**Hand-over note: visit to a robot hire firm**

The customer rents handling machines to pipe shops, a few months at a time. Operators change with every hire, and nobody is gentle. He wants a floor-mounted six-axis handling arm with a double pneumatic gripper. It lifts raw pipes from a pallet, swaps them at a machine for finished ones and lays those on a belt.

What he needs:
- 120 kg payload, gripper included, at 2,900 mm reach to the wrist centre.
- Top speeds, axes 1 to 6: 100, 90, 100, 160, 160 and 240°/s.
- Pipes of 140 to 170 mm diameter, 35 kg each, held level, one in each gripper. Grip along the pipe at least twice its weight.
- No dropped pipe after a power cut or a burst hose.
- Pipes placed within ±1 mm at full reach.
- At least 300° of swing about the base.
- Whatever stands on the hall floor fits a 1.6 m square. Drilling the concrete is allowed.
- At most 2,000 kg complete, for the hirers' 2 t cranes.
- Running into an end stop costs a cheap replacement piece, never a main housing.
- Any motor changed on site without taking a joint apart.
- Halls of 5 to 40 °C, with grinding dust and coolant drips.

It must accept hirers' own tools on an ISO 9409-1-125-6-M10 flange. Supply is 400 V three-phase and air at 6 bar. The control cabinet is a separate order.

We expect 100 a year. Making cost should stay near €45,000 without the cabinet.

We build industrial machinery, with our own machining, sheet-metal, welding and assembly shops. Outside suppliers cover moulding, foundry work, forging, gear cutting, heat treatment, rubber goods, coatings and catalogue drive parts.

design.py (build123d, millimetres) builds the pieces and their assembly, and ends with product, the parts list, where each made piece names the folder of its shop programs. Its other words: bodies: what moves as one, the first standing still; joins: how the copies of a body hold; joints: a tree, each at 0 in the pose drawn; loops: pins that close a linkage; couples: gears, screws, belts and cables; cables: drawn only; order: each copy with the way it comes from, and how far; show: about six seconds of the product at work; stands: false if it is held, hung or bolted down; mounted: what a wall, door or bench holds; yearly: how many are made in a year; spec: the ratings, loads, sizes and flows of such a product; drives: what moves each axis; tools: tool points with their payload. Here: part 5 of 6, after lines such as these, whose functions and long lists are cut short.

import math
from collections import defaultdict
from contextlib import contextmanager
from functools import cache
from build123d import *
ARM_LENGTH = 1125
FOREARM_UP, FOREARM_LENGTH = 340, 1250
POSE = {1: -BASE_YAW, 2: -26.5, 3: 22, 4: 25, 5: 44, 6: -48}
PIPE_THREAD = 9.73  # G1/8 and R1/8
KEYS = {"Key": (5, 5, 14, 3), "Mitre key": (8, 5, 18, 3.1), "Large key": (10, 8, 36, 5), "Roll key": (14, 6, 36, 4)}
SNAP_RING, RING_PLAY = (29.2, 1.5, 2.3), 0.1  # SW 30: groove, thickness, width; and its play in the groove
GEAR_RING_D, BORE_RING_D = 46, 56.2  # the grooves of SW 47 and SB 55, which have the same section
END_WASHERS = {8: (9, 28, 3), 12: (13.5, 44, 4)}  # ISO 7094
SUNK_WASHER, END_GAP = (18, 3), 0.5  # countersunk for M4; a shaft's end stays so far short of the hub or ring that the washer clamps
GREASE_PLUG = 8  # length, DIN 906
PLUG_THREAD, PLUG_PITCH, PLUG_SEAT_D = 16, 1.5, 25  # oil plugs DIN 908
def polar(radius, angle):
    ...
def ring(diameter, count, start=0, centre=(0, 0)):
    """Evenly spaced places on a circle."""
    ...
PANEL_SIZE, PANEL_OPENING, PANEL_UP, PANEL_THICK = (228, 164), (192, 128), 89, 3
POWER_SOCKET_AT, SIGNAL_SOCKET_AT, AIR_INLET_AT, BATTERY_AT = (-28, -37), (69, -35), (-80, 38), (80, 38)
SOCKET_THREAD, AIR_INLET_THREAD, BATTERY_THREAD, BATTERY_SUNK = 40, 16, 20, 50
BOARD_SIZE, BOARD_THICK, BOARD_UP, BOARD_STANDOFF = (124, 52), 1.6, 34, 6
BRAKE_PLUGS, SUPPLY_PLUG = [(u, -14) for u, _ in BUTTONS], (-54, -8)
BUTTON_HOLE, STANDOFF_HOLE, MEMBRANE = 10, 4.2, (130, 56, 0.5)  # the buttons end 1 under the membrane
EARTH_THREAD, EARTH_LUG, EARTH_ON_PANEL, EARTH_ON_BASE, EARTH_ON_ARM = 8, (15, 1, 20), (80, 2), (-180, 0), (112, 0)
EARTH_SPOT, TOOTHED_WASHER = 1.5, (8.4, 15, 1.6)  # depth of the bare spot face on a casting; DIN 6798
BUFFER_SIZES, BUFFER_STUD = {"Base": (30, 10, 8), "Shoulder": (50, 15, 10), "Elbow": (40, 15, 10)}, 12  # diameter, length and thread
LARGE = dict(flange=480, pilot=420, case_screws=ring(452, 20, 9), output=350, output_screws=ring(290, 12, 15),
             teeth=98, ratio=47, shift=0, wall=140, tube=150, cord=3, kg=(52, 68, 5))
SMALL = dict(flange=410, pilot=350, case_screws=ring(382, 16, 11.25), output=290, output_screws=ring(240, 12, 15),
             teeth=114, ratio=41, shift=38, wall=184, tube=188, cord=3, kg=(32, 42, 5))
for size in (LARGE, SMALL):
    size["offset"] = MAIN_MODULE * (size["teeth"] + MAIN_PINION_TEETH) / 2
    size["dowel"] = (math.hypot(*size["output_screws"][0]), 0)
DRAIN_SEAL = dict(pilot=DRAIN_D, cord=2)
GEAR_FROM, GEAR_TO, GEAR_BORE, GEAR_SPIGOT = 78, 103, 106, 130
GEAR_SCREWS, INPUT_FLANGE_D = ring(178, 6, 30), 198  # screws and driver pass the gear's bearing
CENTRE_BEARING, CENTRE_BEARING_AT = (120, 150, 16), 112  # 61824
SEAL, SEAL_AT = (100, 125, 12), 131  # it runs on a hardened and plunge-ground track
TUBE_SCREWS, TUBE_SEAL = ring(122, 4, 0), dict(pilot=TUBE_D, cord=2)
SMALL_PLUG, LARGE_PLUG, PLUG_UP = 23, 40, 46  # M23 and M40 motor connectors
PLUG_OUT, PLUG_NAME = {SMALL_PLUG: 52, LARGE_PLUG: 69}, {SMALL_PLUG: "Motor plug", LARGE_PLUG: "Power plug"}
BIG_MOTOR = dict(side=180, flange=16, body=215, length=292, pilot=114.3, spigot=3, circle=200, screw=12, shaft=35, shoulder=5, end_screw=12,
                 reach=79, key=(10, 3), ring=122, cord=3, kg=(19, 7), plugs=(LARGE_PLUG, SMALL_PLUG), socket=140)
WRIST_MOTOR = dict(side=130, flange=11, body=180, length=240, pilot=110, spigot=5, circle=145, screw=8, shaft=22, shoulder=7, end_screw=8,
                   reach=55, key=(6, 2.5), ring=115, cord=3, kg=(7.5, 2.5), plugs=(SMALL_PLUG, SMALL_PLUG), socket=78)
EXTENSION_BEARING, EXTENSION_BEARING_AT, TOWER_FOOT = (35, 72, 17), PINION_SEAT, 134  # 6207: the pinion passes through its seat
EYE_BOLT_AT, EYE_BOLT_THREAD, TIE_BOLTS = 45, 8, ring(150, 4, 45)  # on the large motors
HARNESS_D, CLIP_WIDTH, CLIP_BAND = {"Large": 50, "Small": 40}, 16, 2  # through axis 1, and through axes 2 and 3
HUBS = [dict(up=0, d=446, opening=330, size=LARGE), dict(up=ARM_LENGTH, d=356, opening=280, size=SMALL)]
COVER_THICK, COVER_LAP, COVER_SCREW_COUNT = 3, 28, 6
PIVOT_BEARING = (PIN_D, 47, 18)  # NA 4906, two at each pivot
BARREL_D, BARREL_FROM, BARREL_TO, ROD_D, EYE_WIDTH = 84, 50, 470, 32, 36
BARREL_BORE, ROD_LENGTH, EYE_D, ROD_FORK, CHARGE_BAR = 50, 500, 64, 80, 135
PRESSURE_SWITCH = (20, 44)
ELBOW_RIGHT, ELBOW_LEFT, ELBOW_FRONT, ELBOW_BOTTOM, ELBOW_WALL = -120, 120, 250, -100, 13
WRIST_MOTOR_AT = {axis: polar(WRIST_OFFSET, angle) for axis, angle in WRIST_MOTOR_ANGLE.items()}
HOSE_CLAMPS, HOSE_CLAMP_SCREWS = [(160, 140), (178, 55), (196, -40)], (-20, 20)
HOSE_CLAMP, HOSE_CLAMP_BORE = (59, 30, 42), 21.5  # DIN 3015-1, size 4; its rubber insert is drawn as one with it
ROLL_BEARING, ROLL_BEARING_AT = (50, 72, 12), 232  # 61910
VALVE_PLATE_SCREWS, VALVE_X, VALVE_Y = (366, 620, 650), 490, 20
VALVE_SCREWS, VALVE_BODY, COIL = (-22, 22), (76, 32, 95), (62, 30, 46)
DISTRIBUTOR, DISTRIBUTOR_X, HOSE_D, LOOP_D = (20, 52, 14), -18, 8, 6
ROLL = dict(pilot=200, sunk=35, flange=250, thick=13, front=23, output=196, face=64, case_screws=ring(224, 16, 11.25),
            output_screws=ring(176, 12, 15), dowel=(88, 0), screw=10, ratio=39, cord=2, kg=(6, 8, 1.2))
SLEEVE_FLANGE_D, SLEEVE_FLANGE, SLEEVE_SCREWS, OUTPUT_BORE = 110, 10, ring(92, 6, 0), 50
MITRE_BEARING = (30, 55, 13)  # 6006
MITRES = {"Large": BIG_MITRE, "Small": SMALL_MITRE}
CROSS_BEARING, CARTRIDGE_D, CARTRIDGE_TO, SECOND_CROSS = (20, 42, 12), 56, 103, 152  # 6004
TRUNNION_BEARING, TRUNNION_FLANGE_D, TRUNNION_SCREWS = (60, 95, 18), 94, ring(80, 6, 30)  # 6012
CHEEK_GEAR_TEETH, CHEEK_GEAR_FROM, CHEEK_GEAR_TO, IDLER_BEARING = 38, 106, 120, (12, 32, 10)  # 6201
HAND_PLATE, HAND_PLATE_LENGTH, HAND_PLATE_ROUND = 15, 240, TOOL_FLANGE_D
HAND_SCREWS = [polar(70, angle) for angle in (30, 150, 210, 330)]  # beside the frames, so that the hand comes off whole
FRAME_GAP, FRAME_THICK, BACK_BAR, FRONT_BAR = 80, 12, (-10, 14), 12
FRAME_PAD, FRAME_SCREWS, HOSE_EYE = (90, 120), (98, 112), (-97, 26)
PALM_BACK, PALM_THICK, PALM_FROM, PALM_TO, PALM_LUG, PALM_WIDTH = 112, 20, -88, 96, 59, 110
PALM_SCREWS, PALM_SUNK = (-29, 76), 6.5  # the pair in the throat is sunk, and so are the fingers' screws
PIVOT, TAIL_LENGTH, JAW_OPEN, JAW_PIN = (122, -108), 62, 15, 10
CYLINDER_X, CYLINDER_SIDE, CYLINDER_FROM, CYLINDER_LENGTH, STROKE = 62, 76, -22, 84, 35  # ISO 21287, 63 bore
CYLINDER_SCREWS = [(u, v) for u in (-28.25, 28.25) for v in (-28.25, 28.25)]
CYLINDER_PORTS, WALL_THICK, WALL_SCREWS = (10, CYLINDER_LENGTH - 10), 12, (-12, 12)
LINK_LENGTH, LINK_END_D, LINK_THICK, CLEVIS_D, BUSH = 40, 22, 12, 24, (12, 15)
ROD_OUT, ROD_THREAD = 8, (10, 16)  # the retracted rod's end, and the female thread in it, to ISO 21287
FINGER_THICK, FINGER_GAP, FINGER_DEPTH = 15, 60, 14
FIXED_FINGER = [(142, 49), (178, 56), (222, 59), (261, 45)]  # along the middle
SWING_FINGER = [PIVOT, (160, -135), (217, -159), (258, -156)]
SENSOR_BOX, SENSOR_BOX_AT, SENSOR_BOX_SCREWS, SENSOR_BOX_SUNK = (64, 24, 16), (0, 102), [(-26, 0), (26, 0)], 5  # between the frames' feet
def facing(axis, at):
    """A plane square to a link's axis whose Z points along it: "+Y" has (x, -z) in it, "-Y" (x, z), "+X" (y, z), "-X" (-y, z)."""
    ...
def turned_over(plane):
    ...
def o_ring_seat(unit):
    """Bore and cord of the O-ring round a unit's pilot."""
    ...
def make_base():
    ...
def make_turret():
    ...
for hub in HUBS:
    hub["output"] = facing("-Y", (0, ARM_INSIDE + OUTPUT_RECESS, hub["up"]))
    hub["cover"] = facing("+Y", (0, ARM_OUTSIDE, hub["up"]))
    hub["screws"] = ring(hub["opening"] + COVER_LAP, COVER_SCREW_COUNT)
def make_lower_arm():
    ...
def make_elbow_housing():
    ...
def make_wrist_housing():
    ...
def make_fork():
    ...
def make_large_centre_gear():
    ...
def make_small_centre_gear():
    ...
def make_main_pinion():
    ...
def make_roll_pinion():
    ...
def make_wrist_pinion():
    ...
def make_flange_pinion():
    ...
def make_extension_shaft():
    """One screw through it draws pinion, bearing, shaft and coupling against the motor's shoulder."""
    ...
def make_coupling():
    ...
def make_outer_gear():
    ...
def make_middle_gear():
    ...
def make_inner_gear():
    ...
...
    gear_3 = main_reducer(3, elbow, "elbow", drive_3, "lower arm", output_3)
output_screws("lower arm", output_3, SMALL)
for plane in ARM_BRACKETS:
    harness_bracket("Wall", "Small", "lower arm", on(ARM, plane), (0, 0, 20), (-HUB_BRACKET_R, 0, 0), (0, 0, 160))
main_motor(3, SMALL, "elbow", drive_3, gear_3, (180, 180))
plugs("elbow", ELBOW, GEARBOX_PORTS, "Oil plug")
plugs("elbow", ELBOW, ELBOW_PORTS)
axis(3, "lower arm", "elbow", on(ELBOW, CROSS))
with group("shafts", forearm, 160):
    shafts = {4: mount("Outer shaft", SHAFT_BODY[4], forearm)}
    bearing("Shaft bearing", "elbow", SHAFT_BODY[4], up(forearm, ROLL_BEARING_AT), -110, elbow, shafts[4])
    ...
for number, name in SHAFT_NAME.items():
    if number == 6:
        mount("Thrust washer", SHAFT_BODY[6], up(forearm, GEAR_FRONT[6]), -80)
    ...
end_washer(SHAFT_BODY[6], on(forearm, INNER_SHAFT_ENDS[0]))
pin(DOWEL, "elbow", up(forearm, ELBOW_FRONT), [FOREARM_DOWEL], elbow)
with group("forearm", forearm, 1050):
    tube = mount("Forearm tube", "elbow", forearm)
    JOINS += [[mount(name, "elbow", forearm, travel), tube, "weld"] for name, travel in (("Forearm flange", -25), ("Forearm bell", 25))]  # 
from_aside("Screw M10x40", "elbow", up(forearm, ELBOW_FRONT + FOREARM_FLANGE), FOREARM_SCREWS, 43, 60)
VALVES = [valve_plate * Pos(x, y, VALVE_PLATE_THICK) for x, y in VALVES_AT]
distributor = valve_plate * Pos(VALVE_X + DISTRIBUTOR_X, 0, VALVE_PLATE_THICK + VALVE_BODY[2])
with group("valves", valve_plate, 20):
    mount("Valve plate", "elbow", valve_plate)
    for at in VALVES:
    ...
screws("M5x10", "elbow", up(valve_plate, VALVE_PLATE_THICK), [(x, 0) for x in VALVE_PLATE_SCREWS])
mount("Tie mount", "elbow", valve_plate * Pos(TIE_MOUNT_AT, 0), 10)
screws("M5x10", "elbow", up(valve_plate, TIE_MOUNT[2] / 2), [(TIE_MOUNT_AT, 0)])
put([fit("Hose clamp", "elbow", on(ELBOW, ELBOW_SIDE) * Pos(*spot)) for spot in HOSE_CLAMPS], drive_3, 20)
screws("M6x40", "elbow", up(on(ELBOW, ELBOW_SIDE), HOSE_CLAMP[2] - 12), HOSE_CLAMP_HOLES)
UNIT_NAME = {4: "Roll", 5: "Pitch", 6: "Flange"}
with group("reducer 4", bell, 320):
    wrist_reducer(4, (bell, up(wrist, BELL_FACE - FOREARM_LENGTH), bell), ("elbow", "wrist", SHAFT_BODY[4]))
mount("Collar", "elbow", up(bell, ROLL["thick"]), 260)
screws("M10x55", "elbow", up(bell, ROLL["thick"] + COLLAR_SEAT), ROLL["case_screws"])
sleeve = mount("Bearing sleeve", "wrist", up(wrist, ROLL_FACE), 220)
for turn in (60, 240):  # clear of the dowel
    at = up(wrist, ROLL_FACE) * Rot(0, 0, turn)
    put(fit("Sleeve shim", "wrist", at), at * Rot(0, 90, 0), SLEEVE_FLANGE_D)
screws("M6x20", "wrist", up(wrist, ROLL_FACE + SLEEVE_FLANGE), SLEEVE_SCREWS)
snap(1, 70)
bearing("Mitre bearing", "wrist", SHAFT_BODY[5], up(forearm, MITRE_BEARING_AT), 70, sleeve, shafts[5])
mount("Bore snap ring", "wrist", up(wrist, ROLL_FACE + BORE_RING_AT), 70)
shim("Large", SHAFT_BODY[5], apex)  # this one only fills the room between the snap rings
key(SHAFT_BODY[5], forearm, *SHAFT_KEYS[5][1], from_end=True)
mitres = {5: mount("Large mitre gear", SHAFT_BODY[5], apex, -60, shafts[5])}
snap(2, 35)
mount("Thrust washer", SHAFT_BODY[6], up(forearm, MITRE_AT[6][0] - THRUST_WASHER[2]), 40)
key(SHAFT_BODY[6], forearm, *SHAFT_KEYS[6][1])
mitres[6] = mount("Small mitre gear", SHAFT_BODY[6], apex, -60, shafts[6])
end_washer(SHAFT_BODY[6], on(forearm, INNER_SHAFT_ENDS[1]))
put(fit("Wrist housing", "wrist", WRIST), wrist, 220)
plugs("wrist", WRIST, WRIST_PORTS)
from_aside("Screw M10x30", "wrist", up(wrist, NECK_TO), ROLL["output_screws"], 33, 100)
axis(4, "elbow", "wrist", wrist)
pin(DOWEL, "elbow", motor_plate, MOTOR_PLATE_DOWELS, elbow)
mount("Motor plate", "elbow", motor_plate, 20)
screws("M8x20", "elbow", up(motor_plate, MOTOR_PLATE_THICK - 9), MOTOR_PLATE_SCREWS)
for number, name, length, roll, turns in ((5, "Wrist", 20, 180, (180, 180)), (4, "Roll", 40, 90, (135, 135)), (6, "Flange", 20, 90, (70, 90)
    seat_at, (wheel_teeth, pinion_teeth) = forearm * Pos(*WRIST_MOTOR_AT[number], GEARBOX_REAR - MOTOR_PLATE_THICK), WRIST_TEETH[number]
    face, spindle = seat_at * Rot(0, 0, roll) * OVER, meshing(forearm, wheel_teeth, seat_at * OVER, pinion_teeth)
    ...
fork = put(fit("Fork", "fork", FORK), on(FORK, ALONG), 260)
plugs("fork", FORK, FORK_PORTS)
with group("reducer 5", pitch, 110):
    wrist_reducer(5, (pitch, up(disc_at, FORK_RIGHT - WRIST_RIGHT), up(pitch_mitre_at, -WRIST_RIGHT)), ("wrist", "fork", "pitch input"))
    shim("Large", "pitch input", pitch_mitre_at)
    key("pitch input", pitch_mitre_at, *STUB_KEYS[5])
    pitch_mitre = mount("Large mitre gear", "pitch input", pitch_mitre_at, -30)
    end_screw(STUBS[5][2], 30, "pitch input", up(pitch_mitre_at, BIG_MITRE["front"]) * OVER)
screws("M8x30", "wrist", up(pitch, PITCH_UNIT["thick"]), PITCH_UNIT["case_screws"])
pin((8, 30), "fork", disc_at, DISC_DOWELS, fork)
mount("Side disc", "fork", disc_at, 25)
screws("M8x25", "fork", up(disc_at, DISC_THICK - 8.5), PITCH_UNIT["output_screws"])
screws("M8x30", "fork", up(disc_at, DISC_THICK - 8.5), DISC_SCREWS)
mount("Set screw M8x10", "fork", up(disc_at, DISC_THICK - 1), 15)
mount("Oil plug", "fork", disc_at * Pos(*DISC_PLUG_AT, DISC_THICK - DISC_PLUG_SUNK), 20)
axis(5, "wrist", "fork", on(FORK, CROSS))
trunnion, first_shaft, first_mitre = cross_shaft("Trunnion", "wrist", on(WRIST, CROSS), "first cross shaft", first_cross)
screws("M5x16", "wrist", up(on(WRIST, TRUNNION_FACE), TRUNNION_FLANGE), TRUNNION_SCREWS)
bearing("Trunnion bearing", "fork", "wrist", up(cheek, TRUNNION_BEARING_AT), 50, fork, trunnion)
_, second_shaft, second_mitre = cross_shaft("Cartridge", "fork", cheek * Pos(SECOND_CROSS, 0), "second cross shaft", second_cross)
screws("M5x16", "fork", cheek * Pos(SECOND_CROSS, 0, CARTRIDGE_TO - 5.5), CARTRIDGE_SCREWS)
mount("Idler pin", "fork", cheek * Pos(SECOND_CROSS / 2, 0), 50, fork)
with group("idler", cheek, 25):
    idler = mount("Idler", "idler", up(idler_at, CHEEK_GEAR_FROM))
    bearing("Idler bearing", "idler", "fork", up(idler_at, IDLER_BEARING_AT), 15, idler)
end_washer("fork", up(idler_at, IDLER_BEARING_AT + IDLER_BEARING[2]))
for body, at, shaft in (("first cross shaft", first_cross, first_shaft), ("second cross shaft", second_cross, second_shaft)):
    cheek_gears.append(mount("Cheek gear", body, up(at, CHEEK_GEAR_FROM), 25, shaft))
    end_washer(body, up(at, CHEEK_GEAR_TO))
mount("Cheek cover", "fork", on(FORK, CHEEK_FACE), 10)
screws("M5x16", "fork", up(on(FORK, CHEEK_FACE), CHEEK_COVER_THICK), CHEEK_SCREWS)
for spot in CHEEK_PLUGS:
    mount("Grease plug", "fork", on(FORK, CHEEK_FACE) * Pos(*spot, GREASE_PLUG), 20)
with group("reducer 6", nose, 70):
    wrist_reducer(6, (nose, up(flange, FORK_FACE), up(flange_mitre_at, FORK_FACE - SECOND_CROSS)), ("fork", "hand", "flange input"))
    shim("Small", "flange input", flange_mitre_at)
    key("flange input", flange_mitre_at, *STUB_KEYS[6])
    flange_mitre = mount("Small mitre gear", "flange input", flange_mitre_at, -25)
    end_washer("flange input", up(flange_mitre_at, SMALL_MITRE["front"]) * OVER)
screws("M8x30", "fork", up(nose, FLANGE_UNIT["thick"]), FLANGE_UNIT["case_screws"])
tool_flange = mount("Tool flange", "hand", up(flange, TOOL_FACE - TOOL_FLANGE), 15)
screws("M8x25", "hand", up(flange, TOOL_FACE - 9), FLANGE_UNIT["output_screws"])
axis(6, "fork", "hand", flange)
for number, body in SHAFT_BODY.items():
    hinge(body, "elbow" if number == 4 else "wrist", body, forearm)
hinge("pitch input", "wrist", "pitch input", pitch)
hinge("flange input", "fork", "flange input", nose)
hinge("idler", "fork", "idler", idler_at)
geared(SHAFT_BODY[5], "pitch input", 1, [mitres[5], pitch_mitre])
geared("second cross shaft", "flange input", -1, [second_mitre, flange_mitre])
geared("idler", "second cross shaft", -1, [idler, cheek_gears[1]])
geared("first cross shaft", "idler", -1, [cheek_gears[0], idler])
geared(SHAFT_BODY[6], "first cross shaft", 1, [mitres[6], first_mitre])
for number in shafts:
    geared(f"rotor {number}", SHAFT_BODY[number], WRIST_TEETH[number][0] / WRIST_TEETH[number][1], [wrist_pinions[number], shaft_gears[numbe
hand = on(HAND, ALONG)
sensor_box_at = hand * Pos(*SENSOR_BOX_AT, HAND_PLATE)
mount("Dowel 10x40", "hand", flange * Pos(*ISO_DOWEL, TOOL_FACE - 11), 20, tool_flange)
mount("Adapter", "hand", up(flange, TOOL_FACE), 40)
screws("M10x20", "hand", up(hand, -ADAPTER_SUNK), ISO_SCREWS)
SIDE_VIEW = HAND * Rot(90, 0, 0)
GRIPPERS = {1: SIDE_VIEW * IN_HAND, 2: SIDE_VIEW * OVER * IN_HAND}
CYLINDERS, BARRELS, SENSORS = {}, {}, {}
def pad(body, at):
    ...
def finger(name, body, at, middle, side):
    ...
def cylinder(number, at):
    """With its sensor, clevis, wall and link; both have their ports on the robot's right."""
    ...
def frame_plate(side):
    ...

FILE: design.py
def wall_screws(side):
    for at in GRIPPERS.values():
        outward = side * round(Vector(way(at)).dot(Vector(way(SIDE_VIEW))))
        face = at * Pos(CYLINDER_X, WALL_MIDDLE, outward * (FRAME_GAP / 2 + FRAME_THICK)) * (OVER if outward < 0 else Pos())
        screws("M6x25", "hand", face, [(x, 0) for x in WALL_SCREWS])


def jaws(number, at):
    jaw, palm_at, outer = f"jaw {number}", on(at, facing("+X", (PALM_BACK, 0, 0))), FINGER_GAP / 2 + FINGER_THICK
    sides = up(at, -outer), up(at, FINGER_GAP / 2)
    with group(f"palm {number}", palm_at, 20):
        palm = mount("Palm", "hand", palm_at)
        for turn in (Pos(), OVER):
            mount("Bush", "hand", at * Pos(*PIVOT) * turn * Pos(0, 0, PALM_LUG / 2 - BUSH[1]), 20, palm)
        for plane in PALM_SEATS:
            pad("hand", on(palm_at, plane))
        for k, side in enumerate(sides):
            with group(f"fixed finger {number}.{k + 1}", palm_at, 10):
                finger("Fixed finger", "hand", side, FIXED_FINGER, -1)
        screws("M6x25", "hand", up(palm_at, PALM_SUNK) * OVER, FINGER_HOLES)
    screws("M6x35", "hand", up(palm_at, PALM_THICK), HEEL_HOLES)
    screws("M6x25", "hand", up(palm_at, PALM_THICK - PALM_SUNK), THROAT_HOLES)
    with group(f"swing finger {number}.1", at, -100):
        first = finger("Swing finger", jaw, sides[0], SWING_FINGER, 1)
        axles = [mount("Dowel 10x90", jaw, at * Pos(*spot, -outer), 20, first) for spot in (PIVOT, TAIL)]
        mount("Spacer", jaw, at * Pos(*TAIL, -FINGER_GAP / 2), 80)
    mount("Spacer", jaw, at * Pos(*TAIL, FINGER_GAP / 2 - SPACER_LENGTH), 50)
    with group(f"swing finger {number}.2", at, 30):
        second = finger("Swing finger", jaw, sides[1], SWING_FINGER, 1)
    JOINS.extend([axle, second, "press"] for axle in axles)
    hinge(jaw, "hand", jaw, at * Pos(*PIVOT))
    LOOPS.append({"between": [f"link {number}", jaw], "at": point(at, *TAIL, 0), "axis": way(at)})
    for name, spot in zip(("Tee fitting", "Check valve"), CYLINDER_PORT_SPOTS):
        FITTINGS.append(on(BARRELS[number], CYLINDER_PORT_FACE) * Pos(*spot) * Rot(0, 0, 180 * (number - 1)))
        mount(name, "hand", FITTINGS[-1], 20)
    mount("Grip switch", "hand", on(FITTINGS[-1], GAUGE_PORT), 8)

with group("grippers", hand, 30):
    frame_plate(-1)
    for number, at in GRIPPERS.items():
        cylinder(number, at)
    wall_screws(-1)
    frame_plate(1)
    wall_screws(1)
    for number, at in GRIPPERS.items():
        jaws(number, at)
    with group("hand plate", hand, -20):
        hand_plate = mount("Hand plate", "hand", hand)
        mount("Hose bushing", "hand", hand * Pos(HOSE_EYE[0], 0), -20, hand_plate)
        mount("Sensor box", "hand", sensor_box_at, 10)
        screws("M4x20", "hand", up(sensor_box_at, SENSOR_BOX[2] - SENSOR_BOX_SUNK), SENSOR_BOX_SCREWS)
    screws("M6x30", "hand", hand * OVER, FRAME_HOLES)
screws("M8x30", "hand", up(hand, HAND_PLATE), HAND_SCREWS)

# The harness is drawn in and its clips are shut before the lower arm's covers go on; its sleeve isn't drawn
for name, hub in zip(("Shoulder cover", "Elbow cover"), HUBS):
    mount(name, "lower arm", on(ARM, hub["cover"]), 10)
    screws("M6x16", "lower arm", up(on(ARM, hub["cover"]), COVER_THICK), hub["screws"])


# ================================================================ cables and hoses
# Supplies, all from the cabinet: 6 servo drives on 400 V three-phase, 24 V for brakes and valves, 5 V for the encoders, air at 6 bar (8 at most).
# All six windings give 1.75 N m an ampere, and 317 V between lines at 3000 rpm.
# Motors 1 to 3 (20 A, 50 A peak): drives 1 to 3 (24 A, 56 A for 3 s), three 70 A contacts each in the power socket, 4 x 4 mm2 with a brake pair, an M40 plug of 70 A.
# Motors 4 to 6 (5.5 A, 16 A peak): drives 4 to 6 (6 A, 18 A for 3 s), three 16 A contacts each, 4 x 1.5 mm2 with a brake pair, an M23 plug of 30 A.
# Brakes (24 V, 1.2 A and 0.6 A): each drive's safe brake output switches and watches both poles; signal socket, brake board, power cable.
# The board's buttons release one brake each from a service supply that is live only while the enabling switch is held.
# Encoders, which also read the winding sensors: each drive's feedback input, signal socket, a screened cable each. The 3.6 V cell in the panel keeps the turn counts
# for a year without mains, and the drives warn at 3.1 V.
# Valve coils (24 V 2 W): four outputs of the controller, signal socket, valve lead. The balancer's pressure switch: an input of the stop circuit, signal socket.
# Piston sensors and grip switches (24 V): four inputs of the controller, signal socket, hand cable, sensor box. The arm moves on only while the piston
# stands where a pipe stops it and the switch finds 5 bar; an empty jaw runs to the stroke's end.
# Of the signal socket's 61 contacts, the encoders take 24, the brakes 12, the hand 6, the valves 5, and the balancer's switch and the service supply 2 each.
# The stop buttons are on the cabinet, where they cut drives and brakes.
# Earth: a wire each to panel, base and lower arm; turret and elbow through the motors' earth cores and bare flanges.
# The harness is of torsion cable for 360 degrees a metre. Between its clips it twists 170 degrees over 560 in axis 1, 85 over 400 in axis 2
# and 125 over 440 in axis 3; from the tub to the shoulder both its ends are on the turret, and it stands clear of the rim.
CABLES = []
FRAME_OF = {"base": BASE, "turret": TURRET, "lower arm": ARM, "elbow": ELBOW, "hand": HAND, "balancer barrel": barrel}


def via(body, at, heading, frame=None):
    frame = frame or FRAME_OF[body]
    return body, Vector(point(frame, *at)), Vector(way(frame, *heading)).normalized()


def cable(d, points, finish="black rubber"):
    CABLES.append({"d": d, "finish": finish, "through": [[body, list(at), list(heading)] for body, at, heading in points]})


def strand(points, place_in_bundle, thinned=None):
    """One cable's way beside the middle of a bundle; it takes a second place where the harness has shed the turret's cables."""
    before = points[0][2]
    side, moved = before.cross(Vector(way(ELBOW, 0, 1, 0))).normalized(), []
    for k, (body, at, heading) in enumerate(points):
        if before.cross(heading).length > 1e-6:
            side = side.rotate(Axis((0, 0, 0), before.cross(heading)), before.get_angle(heading))
        u, v = thinned if thinned and k >= len(TO_MOTOR_2) else place_in_bundle
        moved.append((body, at + side * u + heading.cross(side) * v, heading))
        before = heading
    return moved


def clipped(body, k, sense):
    """Straight through a clip, toward its tongue's tip if sense is 1."""
    return [via(body, (0, 0, sense * z), (0, 0, sense), CLIPS[body][k]) for z in (-CLIP_WIDTH, CLIP_WIDTH)]


def packed(d, core, rim):
    """The cables' places in a bundle of that diameter."""
    middle = ring(1.16 * CABLE_D[core[0]], 3, 60) if len(core) > 1 else [(0, 0)]
    return dict(zip(core, middle)) | {name: polar((d - CABLE_D[name]) / 2 - 0.3, 360 * k / len(rim)) for k, name in enumerate(rim)}


def in_harness(name, points):
    return strand(points, THICK_PLACES[name], THIN_PLACES.get(name))


def from_socket(at, spot=(0, 0), heading=-1, sunk=24):
    return via("base", (at[0] + spot[0], at[1] + spot[1], PANEL_THICK - sunk), (0, 0, heading), panel)


TO_TUB = [*clipped("base", 0, -1), via("base", (0, 0, 215), (0, 0, 1)), via("turret", (0, 0, 400), (0, 0, 1)), *clipped("turret", 0, 1)]
TO_MOTOR_2 = [*TO_TUB, via("turret", (-22, -80, 680), (-0.3, -0.95, 0)), via("turret", (-62, -198, 585), (0, -0.4, -0.9)),
              via("turret", (15, -245, 460), (0.9, -0.1, -0.4)), via("turret", (165, -232, 440), (0.97, 0.1, 0.22))]
TO_ARM = [*TO_MOTOR_2, via("turret", (305, -195, 560), (0.7, 0.15, 0.7)), via("turret", (417, -165, 632), (0.93, 0.1, 0.34)), *clipped("turret", 1, 1),
          via("lower arm", (0, 125, 0), (0, 1, 0))]
TO_ELBOW = [*TO_ARM, *clipped("lower arm", 0, 1), *clipped("lower arm", 1, -1), via("lower arm", (0, 125, ARM_LENGTH), (0, -1, 0)), *clipped("elbow", 0, -1)]
HARNESS = [*TO_ELBOW, via("elbow", (-5, -200, 80), (-0.15, 0, 1))]
BEHIND_MOTORS = [via("elbow", (-70, -235, 250), (-0.25, -0.1, 1)), via("elbow", (-110, -225, 450), (-0.2, 0.3, 1))]
# Each motor's cables: the stretch of the harness that they share, then their own way for power and for feedback.
BRANCHES = {1: (TO_TUB, [via("turret", (-30, -70, 650), (-0.6, -0.8, 0)), via("turret", (-150, -125, 620), (-1, -0.1, -0.25)), via("turret", (-270, -55, 590), (-0.55, 0.85, 0))],
                [via("turret", (-20, -50, 680), (-0.5, -0.8, 0.2)), via("turret", (-120, -115, 690), (-1, -0.2, 0.1)), via("turret", (-275, -75, 760), (-0.2, 0.3, 0.9))]),
            2: (TO_MOTOR_2, [via("turret", (300, -225, 560), (0.65, 0, 0.75))], [via("turret", (300, -290, 540), (0.6, -0.5, 0.6))]),
            3: (TO_ELBOW, [via("elbow", (70, -205, -10), (0.9, -0.25, -0.35)), via("elbow", (115, -235, -95), (-0.05, -0.2, -1)), via("elbow", (48, -255, -155), (-1, -0.1, 0))],
                [via("elbow", (25, -200, -60), (0.1, -0.5, -0.9)), via("elbow", (-20, -330, -130), (-0.2, -1, 0))]),
            4: (HARNESS, BEHIND_MOTORS, [BEHIND_MOTORS[0], via("elbow", (-215, -190, 450), (-0.2, 0.3, 1))]),
            5: (HARNESS, [], [via("elbow", (-90, -205, 160), (-0.8, 0, 0.6))]),
            6: (HARNESS, [*BEHIND_MOTORS, via("elbow", (-110, -110, 625), (0, 1, 0.3)), via("elbow", (-125, 65, 565), (-0.1, 0.7, -0.7))],
                [BEHIND_MOTORS[0], via("elbow", (-225, -170, 420), (-0.4, 0.5, 0.7)), via("elbow", (-270, 20, 480), (0, 1, 0))])}
CABLE_D = {**{f"power {number}": 15 if number < 4 else 10 for number in BRANCHES}, **{f"feedback {number}": 7 for number in BRANCHES},
           "valves": 7, "air": HOSE_D, "hand": 5, "earth": 5, "switch": 4}
RIM = ["power 4", "feedback 4", "air", "feedback 3", "feedback 1", "power 5", "feedback 5", "valves", "switch", "feedback 2", "power 6", "feedback 6", "hand", "earth"]
THICK_PLACES = packed(HARNESS_D["Large"], ["power 1", "power 2", "power 3"], RIM)
THIN_PLACES = packed(HARNESS_D["Small"], ["power 3"], [name for name in RIM if name not in ("feedback 1", "feedback 2", "switch")])
# Where each cable leaves its socket.
POWER_OUTLETS = {number: (17 * (number - 3.5), -5) for number in BRANCHES}
SIGNAL_OUTLETS = dict(zip((1, 2, 3, 4, 5, 6, "valves", "switch", "hand"), ring(30, 9)))
for number, (shared, *own_ways) in BRANCHES.items():
    starts = from_socket(POWER_SOCKET_AT, POWER_OUTLETS[number]), from_socket(SIGNAL_SOCKET_AT, SIGNAL_OUTLETS[number])
    for name, start, own, plug in zip((f"power {number}", f"feedback {number}"), starts, own_ways, PLUGS[number]):
        cable(CABLE_D[name], [start, *in_harness(name, shared + own), via("turret" if number < 3 else "elbow", (0, 0, 0), (-1, 0, 0), plug)])
cable(CABLE_D["switch"], [from_socket(SIGNAL_SOCKET_AT, SIGNAL_OUTLETS["switch"]), *in_harness("switch", TO_TUB), via("turret", (0, 75, 670), (0, 0.5, 1)),
                          via("balancer barrel", SWITCH_PORT.from_local_coords((0, 0, PRESSURE_SWITCH[1])), (0, 1, 0))])


def panel_lead(start, end):
    """A short lead that arches from one place behind the panel to another."""
    across_panel = end[1] - start[1]
    cable(3, [start, ("base", (start[1] + end[1]) / 2 + start[2] * (18 + across_panel.length / 2), across_panel.normalized()), end])


# From each of the board's plugs, a pair to the drive's brake output and a pair into the motor's cable; the service supply; the cell's two leads.
for (u, v), outlet, inlet in zip(BRAKE_PLUGS, POWER_OUTLETS.values(), ring(14, 6)):
    for side, end in ((1, from_socket(SIGNAL_SOCKET_AT, inlet, 1)), (-1, from_socket(POWER_SOCKET_AT, (outlet[0], outlet[1] + 9), 1))):
        panel_lead(via("base", (u + 2.5 * side, v, 0), (0, 0, -1), board), end)
panel_lead(via("base", (*SUPPLY_PLUG, 0), (0, 0, -1), board), from_socket(SIGNAL_SOCKET_AT, heading=1))
for side in (-1, 1):
    panel_lead(from_socket(BATTERY_AT, (4 * side, 0), sunk=BATTERY_SUNK), from_socket(SIGNAL_SOCKET_AT, polar(16, 90 - 22.5 * side), 1))

# The earth wires, all from the power socket.
to_base = [via("base", (-265, 35, 90), (0.3, -0.4, 0.85)), via("base", (-245, 8, 134), (0.6, -0.4, 0.7))]
to_panel = [via("base", (21, -10, -43), (1, 1.1, 0), panel), via("base", (37, 4, -24), (0.2, 0, 1), panel)]
to_arm = [*in_harness("earth", TO_ARM), via("lower arm", (45, 182, 0), (1, 0, 0))]
for body, u, own, lug in zip(("base", "base", "lower arm"), (-34, 34, 0), (to_base, to_panel, to_arm), (*EARTH_LUGS["base"], *EARTH_LUGS["lower arm"])):
    cable(CABLE_D["earth"], [from_socket(POWER_SOCKET_AT, (u, 11)), *own, via(body, (EARTH_LUG[2], 0, 3.5), (-1, 0, 0), lug)], "green plastic")


def air_port(frame, port, heading):
    return via("elbow", (0, 0, -10), (0, 0, heading), on(frame, port[0]))


def coil_gland(valve, end, heading):
    return via("elbow", (end * (VALVE_BODY[0] / 2 + COIL[0] + 8), 0, COIL_UP + COIL[2] / 2), (end * heading, 0, 0), VALVES[valve])


TO_VALVES = [via("elbow", (110, -185, 250), (0.7, 0.1, 0.7)), via("elbow", (280, -150, 420), (0.7, 0.3, 0.4))]
cable(CABLE_D["valves"], [from_socket(SIGNAL_SOCKET_AT, SIGNAL_OUTLETS["valves"]), *in_harness("valves", HARNESS + TO_VALVES), coil_gland(0, -1, -1)])
for end in (-1, 1):
    cable(4, [coil_gland(0, end, 1), via("elbow", (VALVE_X + end * 128, 0, FOREARM_UP + 135), (0, 1, 0)), coil_gland(1, end, -1)])
cable(4, [coil_gland(1, -1, 1), via("elbow", (VALVE_X - 128, 40, FOREARM_UP + 135), (0, 1, 0)),
          *(via("elbow", (VALVE_X + x, 60, FOREARM_UP + 135), (1, 0, 0)) for x in (-108, 108)), via("elbow", (VALVE_X + 128, 40, FOREARM_UP + 135), (0, -1, 0)), coil_gland(1, 1, -1)])

# Air: from the inlet to the distributor, and through a loop of clear tube to each valve's supply. The valves stay where they are through a cut of power.
# A check valve on each cylinder shuts in the air that grips, so a burst hose or a lost supply drops nothing until that air leaks away; only pressure in the opening hose lifts it.
cable(HOSE_D, [from_socket(AIR_INLET_AT), *in_harness("air", HARNESS + TO_VALVES), via("elbow", (VALVE_X - 140, -50, FOREARM_UP + 188), (0.8, 0.55, 0.3)),
               air_port(distributor, DISTRIBUTOR_PORTS[0], -1)])
for at, port, (_, y), high in zip(VALVES, DISTRIBUTOR_PORTS[1:], VALVES_AT, (350, 320)):
    cable(LOOP_D, [air_port(distributor, port, 1), via("elbow", (VALVE_X + 35, y, FOREARM_UP + high), (1, 0, 0)),
                   via("elbow", (VALVE_X + 105, y, FOREARM_UP + 245), (0, 0, -1)), air_port(at, VALVE_PORTS["supply"], -1)], "clear")

# Four hoses go back through the clamps, and in one free loop to the eye of the hand plate and the cylinders: A opens a jaw, B shuts it.
# The listed ranges of axes 4 and 6 are the bare wrist's. With this hand the controller's tool limits keep each to the loop's slack, a quarter turn either way.
CLAMPED = ELBOW_RIGHT - HOSE_CLAMP[2] / 2
HOSE_WAY = [via("elbow", (265, -152, 340), (-0.45, -0.05, -0.9)),
            *(via("elbow", (x, CLAMPED, z + end * HOSE_CLAMP[1] / 2), (0, 0, -1)) for x, z in HOSE_CLAMPS for end in (1, -1)),
            via("elbow", (260, -170, -105), (1, -0.25, 0.1)), via("elbow", (520, -195, 55), (0.87, 0, 0.5)), via("elbow", (1100, -205, 225), (1, 0, 0.05)),
            via("elbow", (1370, -190, 200), (0.9, 0.4, -0.1)), via("hand", (-60, -125, 0), (1, 1.2, 0)),
            via("hand", (-10, HOSE_EYE[0], 0), (1, 0, 0)), via("hand", (HAND_PLATE + 5, HOSE_EYE[0], 0), (1, 0, 0))]
for spot, (valve, port), fitting in zip(ring(HOSE_D + CABLE_D["hand"], 4, 45), ((0, "A"), (0, "B"), (1, "A"), (1, "B")), FITTINGS):
    bend = via("elbow", (335, -85, FOREARM_UP + (150 if port == "A" else 85)), (-0.6, -0.6, -0.5))
    cable(HOSE_D, [air_port(VALVES[valve], VALVE_PORTS[port], 1), *strand([bend, *HOSE_WAY], spot), via("hand", (FITTING_OUT - 10, 0, FITTING_UP), (-1, 0, 0), fitting)])
for tee, valve in zip(FITTINGS[::2], FITTINGS[1::2]):
    foot, head = via("hand", (0, 0, PILOT_UP - 5), (0, 0, 1), tee), via("hand", (0, 0, PILOT_UP - 5), (0, 0, -1), valve)
    cable(PILOT_D, [foot, ("hand", (foot[1] + head[1]) / 2 + foot[2] * 32, (head[1] - foot[1]).normalized()), head], "clear")


def box_gland(k):
    return via("hand", (0, 0, 8), (0, 0, -1), on(sensor_box_at, SENSOR_GLANDS[k]))


# The hand cable runs in the middle of the four hoses, and each sensor's lead goes between the frames to the box.
cable(CABLE_D["hand"], [from_socket(SIGNAL_SOCKET_AT, SIGNAL_OUTLETS["hand"]), *in_harness("hand", HARNESS), via("elbow", (85, -175, 255), (1, 0.3, 0)), *HOSE_WAY[1:],
                        via("hand", (50, -62, 10), (0, 1, 0.3)), box_gland(0)])
for number, side, valve, glands, sensor_way in ((1, 1, FITTINGS[1], (4, 1), [via("hand", (58, 10, 70), (-0.3, 0.3, -1)), via("hand", (40, 18, 52), (-1, 0.2, 0))]),
                                                (2, -1, FITTINGS[3], (3, 2), [via("hand", (48, 6, -40), (-0.3, 0.1, 1))])):
    tail = GAUGE_PORT.origin.X - GRIP_SWITCH[1]
    cable(3, [via("hand", (CYLINDER_SIDE / 2, 0, SENSOR_AT), (1, 0, 0), SENSORS[number]), *sensor_way, box_gland(glands[0])])
    cable(3, [via("hand", (tail, 0, FITTING_UP), (-1, 0, 0), valve), via("hand", (tail - 14, 14 * side, FITTING_UP), (0, side, 0), valve),
              via("hand", (tail, 28 * side, FITTING_UP), (1, 0, 0), valve), via("hand", (66, -62, 45 * side), (-0.4, 1, -0.5 * side)),
              via("hand", (45, -24, 32 * side), (-0.6, 1, 0.5)), box_gland(glands[1])])


# ================================================================ the product
SILVER, BLACK, DARK_STEEL = "#b9bcc2 paint", "#1b1b1e paint", "blackened steel"
IRON, CAST_ALUMINIUM, ALUMINIUM, SHEET_ALUMINIUM = "ductile iron", "aluminium A356", "aluminium 6061-T6", "aluminium 5052-H32"
MILD_STEEL, STRUCTURAL_STEEL = "mild steel S235", "structural steel S355"
GEAR_STEEL, SHAFT_STEEL, CARBON_STEEL = "case-hardening steel 16MnCr5", "alloy steel 42CrMo4", "steel C45"
MADE = [(IRON, BLACK, ["Base"]),
        (IRON, SILVER, ["Turret", "Lower arm"]),
        (CAST_ALUMINIUM, SILVER, ["Elbow housing", "Wrist housing", "Fork"]),
        (MILD_STEEL, "#6b6b70 paint", ["Floor plate"]),
        (MILD_STEEL, BLACK, ["Panel"]),
        (MILD_STEEL, SILVER, ["Forearm flange", "Forearm tube", "Forearm bell"]),
        (MILD_STEEL, "zinc steel", ["Wall bracket", "Mouth bracket"]),
        ("steel DC01", "steel", ["Sleeve shim"]),
        (STRUCTURAL_STEEL, "zinc steel", ["Fixed finger", "Swing finger", "Link"]),
        (CARBON_STEEL, "zinc steel", ["Clevis"]),
        (STRUCTURAL_STEEL, DARK_STEEL, ["Stop pin"]),
        (GEAR_STEEL, "steel", ["Large centre gear", "Small centre gear", "Main pinion", "Roll pinion", "Wrist pinion", "Flange pinion",
                               "Outer gear", "Middle gear", "Inner gear", "Cheek gear", "Idler"]),
        (SHAFT_STEEL, "steel", ["Extension shaft", "Outer shaft", "Middle shaft", "Inner shaft", "Cross shaft", "Idler pin", "Balancer pin", "Tool flange"]),
        (CARBON_STEEL, "steel", ["Coupling", "Short cable tube", "Long cable tube", "Trunnion", "Cartridge"]),
        (ALUMINIUM, SILVER, ["Motor plate", "Collar", "Side disc"]),
        (ALUMINIUM, "aluminium", ["Bearing sleeve", "Adapter", "Hand plate", "Frame", "Palm", "Cylinder wall", "Spacer"]),
        (SHEET_ALUMINIUM, SILVER, ["Shoulder cover", "Elbow cover", "Cheek cover", "Valve plate"]),
        ("brass C260", "brass", ["Pad"]),
        ("rubber", "#b59a45 plastic", ["Facing"]),
        ("phosphor bronze", "bronze", ["Thrust washer"]),
        ("foam", "black rubber", ["Gasket"]),
        ("rubber NBR", "black rubber", ["Membrane"]),
        ("FR4", "green plastic", ["Brake board"])]
PIECES = {name: {"folder": name.lower().replace(" ", "_"), "material": material, "finish": finish} for material, finish, names in MADE for name in names}


def buy(name, bought, material="steel", finish="steel", kg=None, tapped_holes=None):
    PIECES[name] = {"bought": bought, "material": material, "finish": finish}
    if kg:
        PIECES[name]["grams"] = round(1000 * kg)
    if tapped_holes:
        PIECES[name]["threads"] = tapped_holes


STANDARDS = {"Screw": "ISO4762", "Set screw": "ISO4026", "Countersunk screw": "ISO10642", "Pan screw": "ISO7045", "Bolt": "ISO4017", "Washer": "ISO7089",
             "Nut": "ISO4032", "Locking nut": "ISO7040", "Dowel": "ISO2338"}
for name in PLACES:
    kind, _, size = name.rpartition(" ")
    if kind in STANDARDS:
        PIECES[name] = {"bought": f"{STANDARDS[kind]} {size}", "finish": "steel" if kind == "Dowel" else "zinc steel"}
buy("Dowel 10x24", "hardened and ground dowel pin ISO 8734, 10x24, 60 HRC", "bearing steel 100Cr6")
buy("Dowel 10x90", "hardened and ground axle pin, 10 f7 x 90, 60 HRC", "bearing steel 100Cr6")
PIECES["Standoff"] = {"bought": f"STANDOFF M3x{BOARD_STANDOFF}"}

# The ball bearings have C3 clearance, which their fits don't use up: a 6004 keeps 0.005 to 0.02, and the 6201 0.003 to 0.017.
BEARINGS = {name: (f"deep-groove ball bearing {number}-2RS C3", size) for name, number, size in
            (("Centre", 61824, CENTRE_BEARING), ("Extension", 6207, EXTENSION_BEARING), ("Shaft", 61910, ROLL_BEARING), ("Mitre", 6006, MITRE_BEARING),
             ("Trunnion", 6012, TRUNNION_BEARING), ("Cross", 6004, CROSS_BEARING), ("Idler", 6201, IDLER_BEARING))}
BEARINGS["Pivot"] = ("needle roller bearing NA 4906-2RS", PIVOT_BEARING)
for name, (bought, _) in BEARINGS.items():
    for part in ("outer", "inner"):
        buy(f"{name} bearing {part} ring", bought)

for name, size in (("Large", LARGE), ("Small", SMALL)):
    bought = f"hollow cycloidal reducer with main bearings, flange {size['flange']}, {size['ratio']}:1"
    holes = [threads(MAIN_OUTPUT, size["output_screws"], 16, 28) + threads(MAIN_OUTPUT, TUBE_SCREWS, 6, 12),
             threads(Plane.XY.offset(GEAR_FROM + size["shift"]), GEAR_SCREWS, 8, 11)]
    for part, kg, tapped_holes in zip(("output", "input"), size["kg"][1:], holes):
        buy(f"{name} reducer {part}", bought, finish=DARK_STEEL, kg=kg, tapped_holes=tapped_holes)
    for joint, finish in [("Base", DARK_STEEL), ("Shoulder", SILVER)] if size is LARGE else [("Elbow", SILVER)]:
        buy(f"{joint} reducer case", bought, finish=finish, kg=size["kg"][0])
for number, unit in WRIST_UNITS.items():
    bought, face = f"{'sealed ' * (unit is ROLL)}cycloidal reducer with main bearings, flange {unit['flange']}, {unit['ratio']}:1", Plane.XY.offset(unit["face"])
    holes = threads(face, unit["output_screws"], unit["screw"], 20) + (threads(face, SLEEVE_SCREWS, 6, 13) if unit is ROLL else [])
    for part, kg, tapped_holes in zip(("case", "output", "input"), unit["kg"], (None, holes, threads(*stub_thread(number)) if number in STUBS else None)):
        buy(f"{UNIT_NAME[number]} reducer {part}", bought, finish=DARK_STEEL, kg=kg, tapped_holes=tapped_holes)
for name, unit in (("Large", LARGE), ("Small", SMALL), ("Tube", TUBE_SEAL), ("Drain", DRAIN_SEAL), ("Main motor", BIG_MOTOR), ("Wrist motor", WRIST_MOTOR),
                   *((UNIT_NAME[number], unit) for number, unit in WRIST_UNITS.items())):
    PIECES[f"{name} O-ring"] = {"bought": "ORING {}x{}".format(*o_ring_seat(unit))}

PLUG_PITCHES = {SMALL_PLUG: 1, LARGE_PLUG: 1.5}

for kind, rating in (("Main", "5.5 kW, 35 Nm at 20 A, 87 Nm peak at 50 A, with 24 V brake of 72 Nm"), ("Wrist", "2 kW, 9.5 Nm at 5.5 A, 28 Nm peak at 16 A, with 24 V brake of 12 Nm")):
    motor, bought = MOTORS[kind], f"AC servo motor 400 V, 3000 rpm at most, {rating}, shaft seal and multi-turn absolute encoder"
    power, signal = (threads(plane, [(0, 0)], d, 12, PLUG_PITCHES[d], male=True) for plane, d in zip(motor["sockets"], motor["plugs"]))
    eye = threads(MOTOR_EYE, [(0, 0)], EYE_BOLT_THREAD, 16) if motor is BIG_MOTOR else []
    for part, kg, tapped_holes in (("stator", 0.75 * motor["kg"][0], power + eye), ("brake", 0.21 * motor["kg"][0], None),
                                   ("encoder", 0.04 * motor["kg"][0], signal), ("rotor", motor["kg"][1], threads(*shaft_thread(motor)))):
        buy(f"{kind} motor {part}", bought, finish="steel" if part == "rotor" else BLACK, kg=kg, tapped_holes=tapped_holes)
for d, amps, kg in ((SMALL_PLUG, 30, 0.14), (LARGE_PLUG, 70, 0.45)):
    buy(PLUG_NAME[d], f"keyed M{d} angle plug, 630 V, {amps} A continuous", "zinc", "black plastic", kg, threads(Plane.XY, [(0, 0)], d, 11, PLUG_PITCHES[d]))
buy("Eye bolt", f"eye bolt DIN 580 M{EYE_BOLT_THREAD}", finish="zinc steel", tapped_holes=threads(Plane.XY, [(0, 0)], EYE_BOLT_THREAD, 13, male=True))

for name, mitre in MITRES.items():
    buy(f"{name} mitre gear", f"hardened and ground mitre gear, module {mitre['module']}, {mitre['teeth']} teeth, bore {mitre['bore']} with keyway")
    buy(f"{name} shim", "shim ring {:.0f}x{}x{}".format(*mitre["shim"]))
buy("Large needle cup", "needle roller bearing HK 3012")
buy("Small needle cup", "needle roller bearing HK 1414 RS")
for name, size in KEYS.items():
    buy(name, "parallel key DIN 6885 A {}x{}x{}".format(*size))
for name, kind, groove_d in (("Snap ring", "SW 30 for shafts", SNAP_RING[0]), ("Large snap ring", "SW 47 for shafts", GEAR_RING_D),
                             ("Bore snap ring", "SB 55 for bores", BORE_RING_D)):
    buy(name, "snap ring {}, {}x{}x{}".format(kind, groove_d, *SNAP_RING[1:]), "spring steel", DARK_STEEL)
    PIECES[name]["flexible"] = True
buy("Sunk washer", "countersunk end washer {}x{} for M4".format(*SUNK_WASHER), finish=DARK_STEEL)
for d in END_WASHERS:
    buy(f"End washer M{d}", f"large washer ISO 7094 for M{d}", finish="zinc steel")
buy("Toothed washer", f"toothed washer DIN 6798 A for M{EARTH_THREAD}", "spring steel", "zinc steel")
buy("Grease plug", "taper plug DIN 906 R1/8", finish="zinc steel", tapped_holes=threads(Plane.XY, [(0, 0)], PIPE_THREAD, GREASE_PLUG, male=True))
buy("Breather", "flush breather plug R1/8 with sintered core", "brass", "nickel", tapped_holes=threads(Plane.XY, [(0, 0)], PIPE_THREAD, GREASE_PLUG, male=True))
buy("Lip seal", "radial shaft seal DIN 3760 {}x{}x{} FKM".format(*SEAL), "rubber FKM", "black rubber")
buy("Oil plug", "screw plug DIN 908 M16x1.5 with magnet and bonded seal", finish="zinc steel", tapped_holes=threads(Plane.XY, [(0, 0)], PLUG_THREAD, 12, PLUG_PITCH, male=True))
for name, (d, length, thread) in BUFFER_SIZES.items():
    buy(f"{name} buffer", f"polyurethane buffer {d} x {length}, 60 Shore D, with M{thread} stud", "rubber", "black rubber",
        tapped_holes=threads(Plane.XY, [(0, 0)], thread, BUFFER_STUD, male=True))
for part, finish, kg, tapped_holes in (("barrel", BLACK, 22, threads(SWITCH_PORT, [(0, 0)], PIPE_THREAD, GREASE_PLUG + 2)), ("rod", "chrome", 5, None)):
    buy(f"Balancer {part}", f"hydro-pneumatic balancing cylinder {BARREL_BORE}/{ROD_D} x 300 with 1.4 l accumulator, {CHARGE_BAR} bar retracted",
        finish=finish, kg=kg, tapped_holes=tapped_holes)
buy("Pressure switch", f"pressure switch G1/8 with two-core lead, 24 V, opens under {CHARGE_BAR - 20} bar", finish="zinc steel",
    tapped_holes=threads(Plane.XY, [(0, 0)], PIPE_THREAD, GREASE_PLUG, male=True))

buy("Power socket", "keyed heavy-duty panel socket, size 24 B, with five modules of 2 contacts, 1000 V 70 A, and one of 20 contacts, 500 V 16 A", "aluminium", "grey paint", 0.45)
for name, bought, material, finish in (("Signal socket", "keyed M40 panel socket, 61 contacts, 50 V 5 A, screened", "brass", "nickel"),
                                       ("Air inlet", "bulkhead air inlet M16 with check valve, 10 bar", "brass", "nickel"),
                                       ("Battery holder", "keyed panel battery holder M20 with screw cap and fused primary cell, 3.6 V 2.6 Ah", "PA6", "black plastic")):
    thread = SOCKETS[name][1]
    buy(name, bought, material, finish, tapped_holes=threads(Plane.XY, [(0, 0)], thread, BATTERY_SUNK if thread == BATTERY_THREAD else 24, 1.5, male=True))
    buy(f"Lock nut M{thread}", f"lock nut M{thread}x1.5", "brass", "nickel", tapped_holes=threads(Plane.XY.offset(5), [(0, 0)], thread, 5, 1.5))
VALVE = "5/2 double solenoid valve G1/4 with push-in ports and silencer, 24 V 2 W"
buy("Valve", VALVE, "aluminium", "aluminium", 0.45, threads(turned_over(Plane.XY), [(u, 0) for u in VALVE_SCREWS], 4, 9) + threads(VALVE_TOP, [(DISTRIBUTOR_X, 0)], 4, 9))
buy("Valve coil", VALVE, "PA6", "black plastic", 0.12)
buy("Air distributor", f"push-in distributor block, one inlet of {HOSE_D} and two outlets of {LOOP_D}, 10 bar", "aluminium", "aluminium")
buy("Hose bushing", f"rubber bushing for a hole of {HOSE_EYE[1]}", "rubber", "black rubber")
buy("Earth lug", f"crimp ring terminal M{EARTH_THREAD} for 6 mm2", "copper", "tin")
for name, d in HARNESS_D.items():
    buy(f"{name} harness clip", f"rubber-lined worm-drive clip DIN 3017, {d} to {d + 20}, {CLIP_WIDTH} wide", finish="black rubber")
buy("Tie mount", "screw-down saddle for two cable ties", "PA6", "black plastic")
buy("Hose clamp", "pipe clamp DIN 3015-1, size 4, aluminium with rubber insert", "aluminium", "aluminium")
CYLINDER = f"compact air cylinder ISO 21287, 63 x {STROKE}, with magnet and female rod thread M{ROD_THREAD[0]}"
buy("Cylinder barrel", CYLINDER, "aluminium", "aluminium", 0.75,
    threads(turned_over(Plane.XY), CYLINDER_SCREWS, 8, 16) + threads(CYLINDER_PORT_FACE, CYLINDER_PORT_SPOTS, PIPE_THREAD, 6))
buy("Cylinder piston", CYLINDER, kg=0.25, tapped_holes=threads(ROD_END, [(0, 0)], *ROD_THREAD))
PORT_THREAD = threads(Plane.XY, [(0, 0)], PIPE_THREAD, 5, male=True)
buy("Tee fitting", f"push-in banjo tee G1/8 for {HOSE_D} and {PILOT_D} mm hose", "brass", "nickel", tapped_holes=PORT_THREAD)
buy("Check valve", f"pilot-operated check valve G1/8 for {HOSE_D} mm hose, with {PILOT_D} mm pilot, manual exhaust and M5 gauge port, 10 bar", "brass", "nickel",
    tapped_holes=PORT_THREAD + threads(GAUGE_PORT, [(0, 0)], 5, 5))
buy("Grip switch", "miniature pressure switch M5 with three-core lead, 24 V, opens under 5 bar", "PA6", "nickel", tapped_holes=threads(Plane.XY, [(0, 0)], 5, 4, male=True))
buy("Piston sensor", "magnetic position sensor for a T-slot, with clamp screw and three-core lead, 24 V, 4 to 20 mA over 40 mm", "PA6", "black plastic")
buy("Sensor box", "potted junction box for four sensor leads and a six-core cable, IP67", "PA6", "black plastic")
buy("Bush", f"plain bearing {JAW_PIN}x{BUSH[0]}x{BUSH[1]}, ISO 3547", "bronze", "bronze")

# Rated and peak torque and speed of each axis, and the thrust of a cylinder at 6 and 8 bar. The balancer helps axis 2, and isn't counted here.
RATINGS = {1: (4000, 10000, 100), 2: (5000, 12000, 90), 3: (4000, 10000, 100), 4: (700, 1700, 160), 5: (700, 1700, 160), 6: (400, 1000, 240)}
THRUST = (1870, 2490)
DRIVES = [{"joint": f"axis {number}", "by": MOTOR_COPIES[number], "rated": rated, "peak": peak, "speed": speed, "brake": True} for number, (rated, peak, speed) in RATINGS.items()]
DRIVES[4]["with"], DRIVES[5]["with"] = "axis 4", "axis 5"  # motor 6 turns with axis 4 too
DRIVES += [{"joint": f"gripper {number}", "by": copies, "rated": THRUST[0], "peak": THRUST[1], "speed": 100} for number, copies in CYLINDERS.items()]
# The arm's rating at the tool flange, hand included; this hand weighs 20 kg and carries two pipes of 35.
PAYLOAD, TOOL_POINT = 120, point(HAND, 190, 0, 0)


def arm_move(seconds, swing, lean, elbow_angle, tool_pitch, tool_turn):
    angles = swing, lean, elbow_angle, 0, tool_pitch - lean - elbow_angle, tool_turn
    return {"move": {f"axis {number}": angle - POSE[number] for number, angle in zip(POSE, angles)}, "seconds": seconds}


product = {
    "name": "Six-axis handling arm with double gripper",
    "yearly": 100,
    "pieces": PIECES,
    "bodies": dict(BODIES),
    "joins": JOINS,
    "joints": JOINTS,
    "loops": LOOPS,
    "couples": COUPLES,
    "drives": DRIVES,
    "tools": [{"on": tool_flange, "at": TOOL_POINT, "payload_kg": PAYLOAD}],
    "cables": CABLES,
    "order": STEPS[0],
    "stands": False,
    "mounted": ["Floor plate-1"],
    "show": [arm_move(1.2, 26, 35, 15, 135, 0),
             {"move": {"gripper 1": STROKE}, "seconds": 0.4},
             arm_move(1.2, -44, 10, 5, 90, 0),
             arm_move(0.7, -44, 32, 5, 90, 40),
             {"move": {"gripper 1": 0, "gripper 2": STROKE}, "seconds": 0.4},
             arm_move(0.7, -34, 10, 5, 90, 0),
             arm_move(0.9, 6, 40, 20, 45, 0),
             {"move": {"gripper 2": 0}, "seconds": 0.4},
             {"move": {f"axis {number}": 0 for number in POSE}, "seconds": 1.2}],
    # The mass is an estimate: 1000 kg of arm, 20 of gripper and 385 of floor plate.
    "spec": {"grams": 1405000, "volts": 400, "mates": [[tool_flange, "PCD 125"]],
             "loads": [{"on": tool_flange, "newtons": round(9.81 * PAYLOAD), "way": [0, 0, -1], "at": TOOL_POINT}, *({"in": barrel_copy, "bar": 8} for barrel_copy, _ in CYLINDERS.values())],
             "work": [{"drive": f"gripper {number}", "by": "fluid", "out": f"jaw {number}", "travel": 32, "newtons": 100000, "rated": THRUST[0]} for number in CYLINDERS],
             # From each hose's end to its side of the piston; the ways through valves and distributor aren't drawn
             "flows": [{"of": "air", "bar": 6, "in": point(at, FITTING_OUT - 2, 0, FITTING_UP), "out": point(at, 0, 0, -11), "bore": 3} for at in FITTINGS]},
}

if __name__ == "__main__":
    assembly = Compound(children=[
        *[at * make_floor_plate() for at in PLACES["Floor plate"]],  # Floor plate
        *[at * make_turret() for at in PLACES["Turret"]],  # Turret
        *[at * make_stop_pin() for at in PLACES["Stop pin"]],  # Stop pin
        *[at * make_large_centre_gear() for at in PLACES["Large centre gear"]],  # Large centre gear
        *[at * make_short_cable_tube() for at in PLACES["Short cable tube"]],  # Short cable tube
        *[at * make_base() for at in PLACES["Base"]],  # Base
        *[at * make_gasket() for at in PLACES["Gasket"]],  # Gasket
        *[at * make_panel() for at in PLACES["Panel"]],  # Panel
        *[at * make_membrane() for at in PLACES["Membrane"]],  # Membrane
        *[at * make_board() for at in PLACES["Brake board"]],  # Brake board
        *[at * make_coupling() for at in PLACES["Coupling"]],  # Coupling
        *[at * make_extension_shaft() for at in PLACES["Extension shaft"]],  # Extension shaft
        *[at * make_main_pinion() for at in PLACES["Main pinion"]],  # Main pinion
        *[at * make_lower_arm() for at in PLACES["Lower arm"]],  # Lower arm
        *[at * make_balancer_pin() for at in PLACES["Balancer pin"]],  # Balancer pin
        *[at * make_elbow_housing() for at in PLACES["Elbow housing"]],  # Elbow housing
        *[at * make_small_centre_gear() for at in PLACES["Small centre gear"]],  # Small centre gear
        *[at * make_long_cable_tube() for at in PLACES["Long cable tube"]],  # Long cable tube
        *[at * make_outer_shaft() for at in PLACES["Outer shaft"]],  # Outer shaft
        *[at * make_middle_shaft() for at in PLACES["Middle shaft"]],  # Middle shaft
        *[at * make_inner_shaft() for at in PLACES["Inner shaft"]],  # Inner shaft
        *[at * make_outer_gear() for at in PLACES["Outer gear"]],  # Outer gear
        *[at * make_middle_gear() for at in PLACES["Middle gear"]],  # Middle gear
        *[at * make_thrust_washer() for at in PLACES["Thrust washer"]],  # Thrust washer
        *[at * make_inner_gear() for at in PLACES["Inner gear"]],  # Inner gear
        *[at * make_motor_plate() for at in PLACES["Motor plate"]],  # Motor plate
        *[at * make_wrist_pinion() for at in PLACES["Wrist pinion"]],  # Wrist pinion
        *[at * make_roll_pinion() for at in PLACES["Roll pinion"]],  # Roll pinion
        *[at * make_flange_pinion() for at in PLACES["Flange pinion"]],  # Flange pinion
        *[at * make_forearm_tube() for at in PLACES["Forearm tube"]],  # Forearm tube
        *[at * make_forearm_flange() for at in PLACES["Forearm flange"]],  # Forearm flange
        *[at * make_forearm_bell() for at in PLACES["Forearm bell"]],  # Forearm bell
        *[at * make_valve_plate() for at in PLACES["Valve plate"]],  # Valve plate
        *[at * make_collar() for at in PLACES["Collar"]],  # Collar
        *[at * make_bearing_sleeve() for at in PLACES["Bearing sleeve"]],  # Bearing sleeve
        *[at * make_sleeve_shim() for at in PLACES["Sleeve shim"]],  # Sleeve shim
        *[at * make_wrist_housing() for at in PLACES["Wrist housing"]],  # Wrist housing
        *[at * make_fork() for at in PLACES["Fork"]],  # Fork
        *[at * make_side_disc() for at in PLACES["Side disc"]],  # Side disc
        *[at * make_trunnion() for at in PLACES["Trunnion"]],  # Trunnion
        *[at * make_cross_shaft() for at in PLACES["Cross shaft"]],  # Cross shaft
        *[at * make_cartridge() for at in PLACES["Cartridge"]],  # Cartridge
        *[at * make_idler_pin() for at in PLACES["Idler pin"]],  # Idler pin
        *[at * make_idler() for at in PLACES["Idler"]],  # Idler
        *[at * make_cheek_gear() for at in PLACES["Cheek gear"]],  # Cheek gear
        *[at * make_cheek_cover() for at in PLACES["Cheek cover"]],  # Cheek cover
        *[at * make_tool_flange() for at in PLACES["Tool flange"]],  # Tool flange
        *[at * make_adapter() for at in PLACES["Adapter"]],  # Adapter
        *[at * make_hand_plate() for at in PLACES["Hand plate"]],  # Hand plate
        *[at * make_frame() for at in PLACES["Frame"]],  # Frame
        *[at * make_cylinder_wall() for at in PLACES["Cylinder wall"]],  # Cylinder wall
        *[at * make_link() for at in PLACES["Link"]],  # Link
        *[at * make_palm() for at in PLACES["Palm"]],  # Palm
        *[at * make_fixed_finger() for at in PLACES["Fixed finger"]],  # Fixed finger
        *[at * make_pad() for at in PLACES["Pad"]],  # Pad
        *[at * make_facing() for at in PLACES["Facing"]],  # Facing
        *[at * make_clevis() for at in PLACES["Clevis"]],  # Clevis
        *[at * make_swing_finger() for at in PLACES["Swing finger"]],  # Swing finger
        *[at * make_spacer() for at in PLACES["Spacer"]],  # Spacer
        *[at * make_shoulder_cover() for at in PLACES["Shoulder cover"]],  # Shoulder cover
        *[at * make_elbow_cover() for at in PLACES["Elbow cover"]],  # Elbow cover
        *[at * make_wall_bracket() for at in PLACES["Wall bracket"]],  # Wall bracket
        *[at * make_mouth_bracket() for at in PLACES["Mouth bracket"]],  # Mouth bracket
        *[at * harness_clip("Large") for at in PLACES["Large harness clip"]],  # Large harness clip

        *[at * harness_clip("Small") for at in PLACES["Small harness clip"]],  # Small harness clip
        *[at * lip_seal() for at in PLACES["Lip seal"]],  # Lip seal
        *[at * bearing_ring(BEARINGS["Centre"][1], outer=True) for at in PLACES["Centre bearing outer ring"]],  # Centre bearing outer ring
        *[at * bearing_ring(BEARINGS["Centre"][1], outer=False) for at in PLACES["Centre bearing inner ring"]],  # Centre bearing inner ring
        *[at * main_case(True) for at in PLACES["Base reducer case"]],  # Base reducer case
        *[at * main_output(True) for at in PLACES["Large reducer output"]],  # Large reducer output
        *[at * main_input(True) for at in PLACES["Large reducer input"]],  # Large reducer input
        *[at * o_ring(*o_ring_seat(LARGE)) for at in PLACES["Large O-ring"]],  # Large O-ring
        *[at * o_ring(*o_ring_seat(TUBE_SEAL)) for at in PLACES["Tube O-ring"]],  # Tube O-ring
        *[at * o_ring(*o_ring_seat(DRAIN_SEAL)) for at in PLACES["Drain O-ring"]],  # Drain O-ring
        *[at * buffer("Base") for at in PLACES["Base buffer"]],  # Base buffer
        *[at * buffer("Shoulder") for at in PLACES["Shoulder buffer"]],  # Shoulder buffer
        *[at * buffer("Elbow") for at in PLACES["Elbow buffer"]],  # Elbow buffer
        *[at * earth_lug() for at in PLACES["Earth lug"]],  # Earth lug
        *[at * bush(*TOOTHED_WASHER) for at in PLACES["Toothed washer"]],  # Toothed washer
        *[at * bush(3, STANDOFF_HOLE, BOARD_STANDOFF) for at in PLACES["Standoff"]],  # Standoff
        *[at * power_socket() for at in PLACES["Power socket"]],  # Power socket
        *[at * lock_nut(SOCKET_THREAD) for at in PLACES["Lock nut M40"]],  # Lock nut M40
        *[at * panel_socket(SOCKET_THREAD) for at in PLACES["Signal socket"]],  # Signal socket
        *[at * panel_socket(AIR_INLET_THREAD) for at in PLACES["Air inlet"]],  # Air inlet
        *[at * lock_nut(AIR_INLET_THREAD) for at in PLACES["Lock nut M16"]],  # Lock nut M16
        *[at * battery_holder() for at in PLACES["Battery holder"]],  # Battery holder
        *[at * lock_nut(BATTERY_THREAD) for at in PLACES["Lock nut M20"]],  # Lock nut M20
        *[at * nut(EARTH_THREAD, 6.8) for at in PLACES["Nut M8"]],  # Nut M8
        *[at * nut(12, 10.8, 3.6) for at in PLACES["Locking nut M12"]],  # Locking nut M12
        *[at * o_ring(*o_ring_seat(BIG_MOTOR)) for at in PLACES["Main motor O-ring"]],  # Main motor O-ring
        *[at * motor_stator("Main") for at in PLACES["Main motor stator"]],  # Main motor stator
        *[at * motor_brake("Main") for at in PLACES["Main motor brake"]],  # Main motor brake
        *[at * motor_encoder("Main") for at in PLACES["Main motor encoder"]],  # Main motor encoder
        *[at * motor_rotor("Main") for at in PLACES["Main motor rotor"]],  # Main motor rotor
        *[at * eye_bolt() for at in PLACES["Eye bolt"]],  # Eye bolt
        *[at * bearing_ring(BEARINGS["Extension"][1], outer=True) for at in PLACES["Extension bearing outer ring"]],  # Extension bearing outer ring
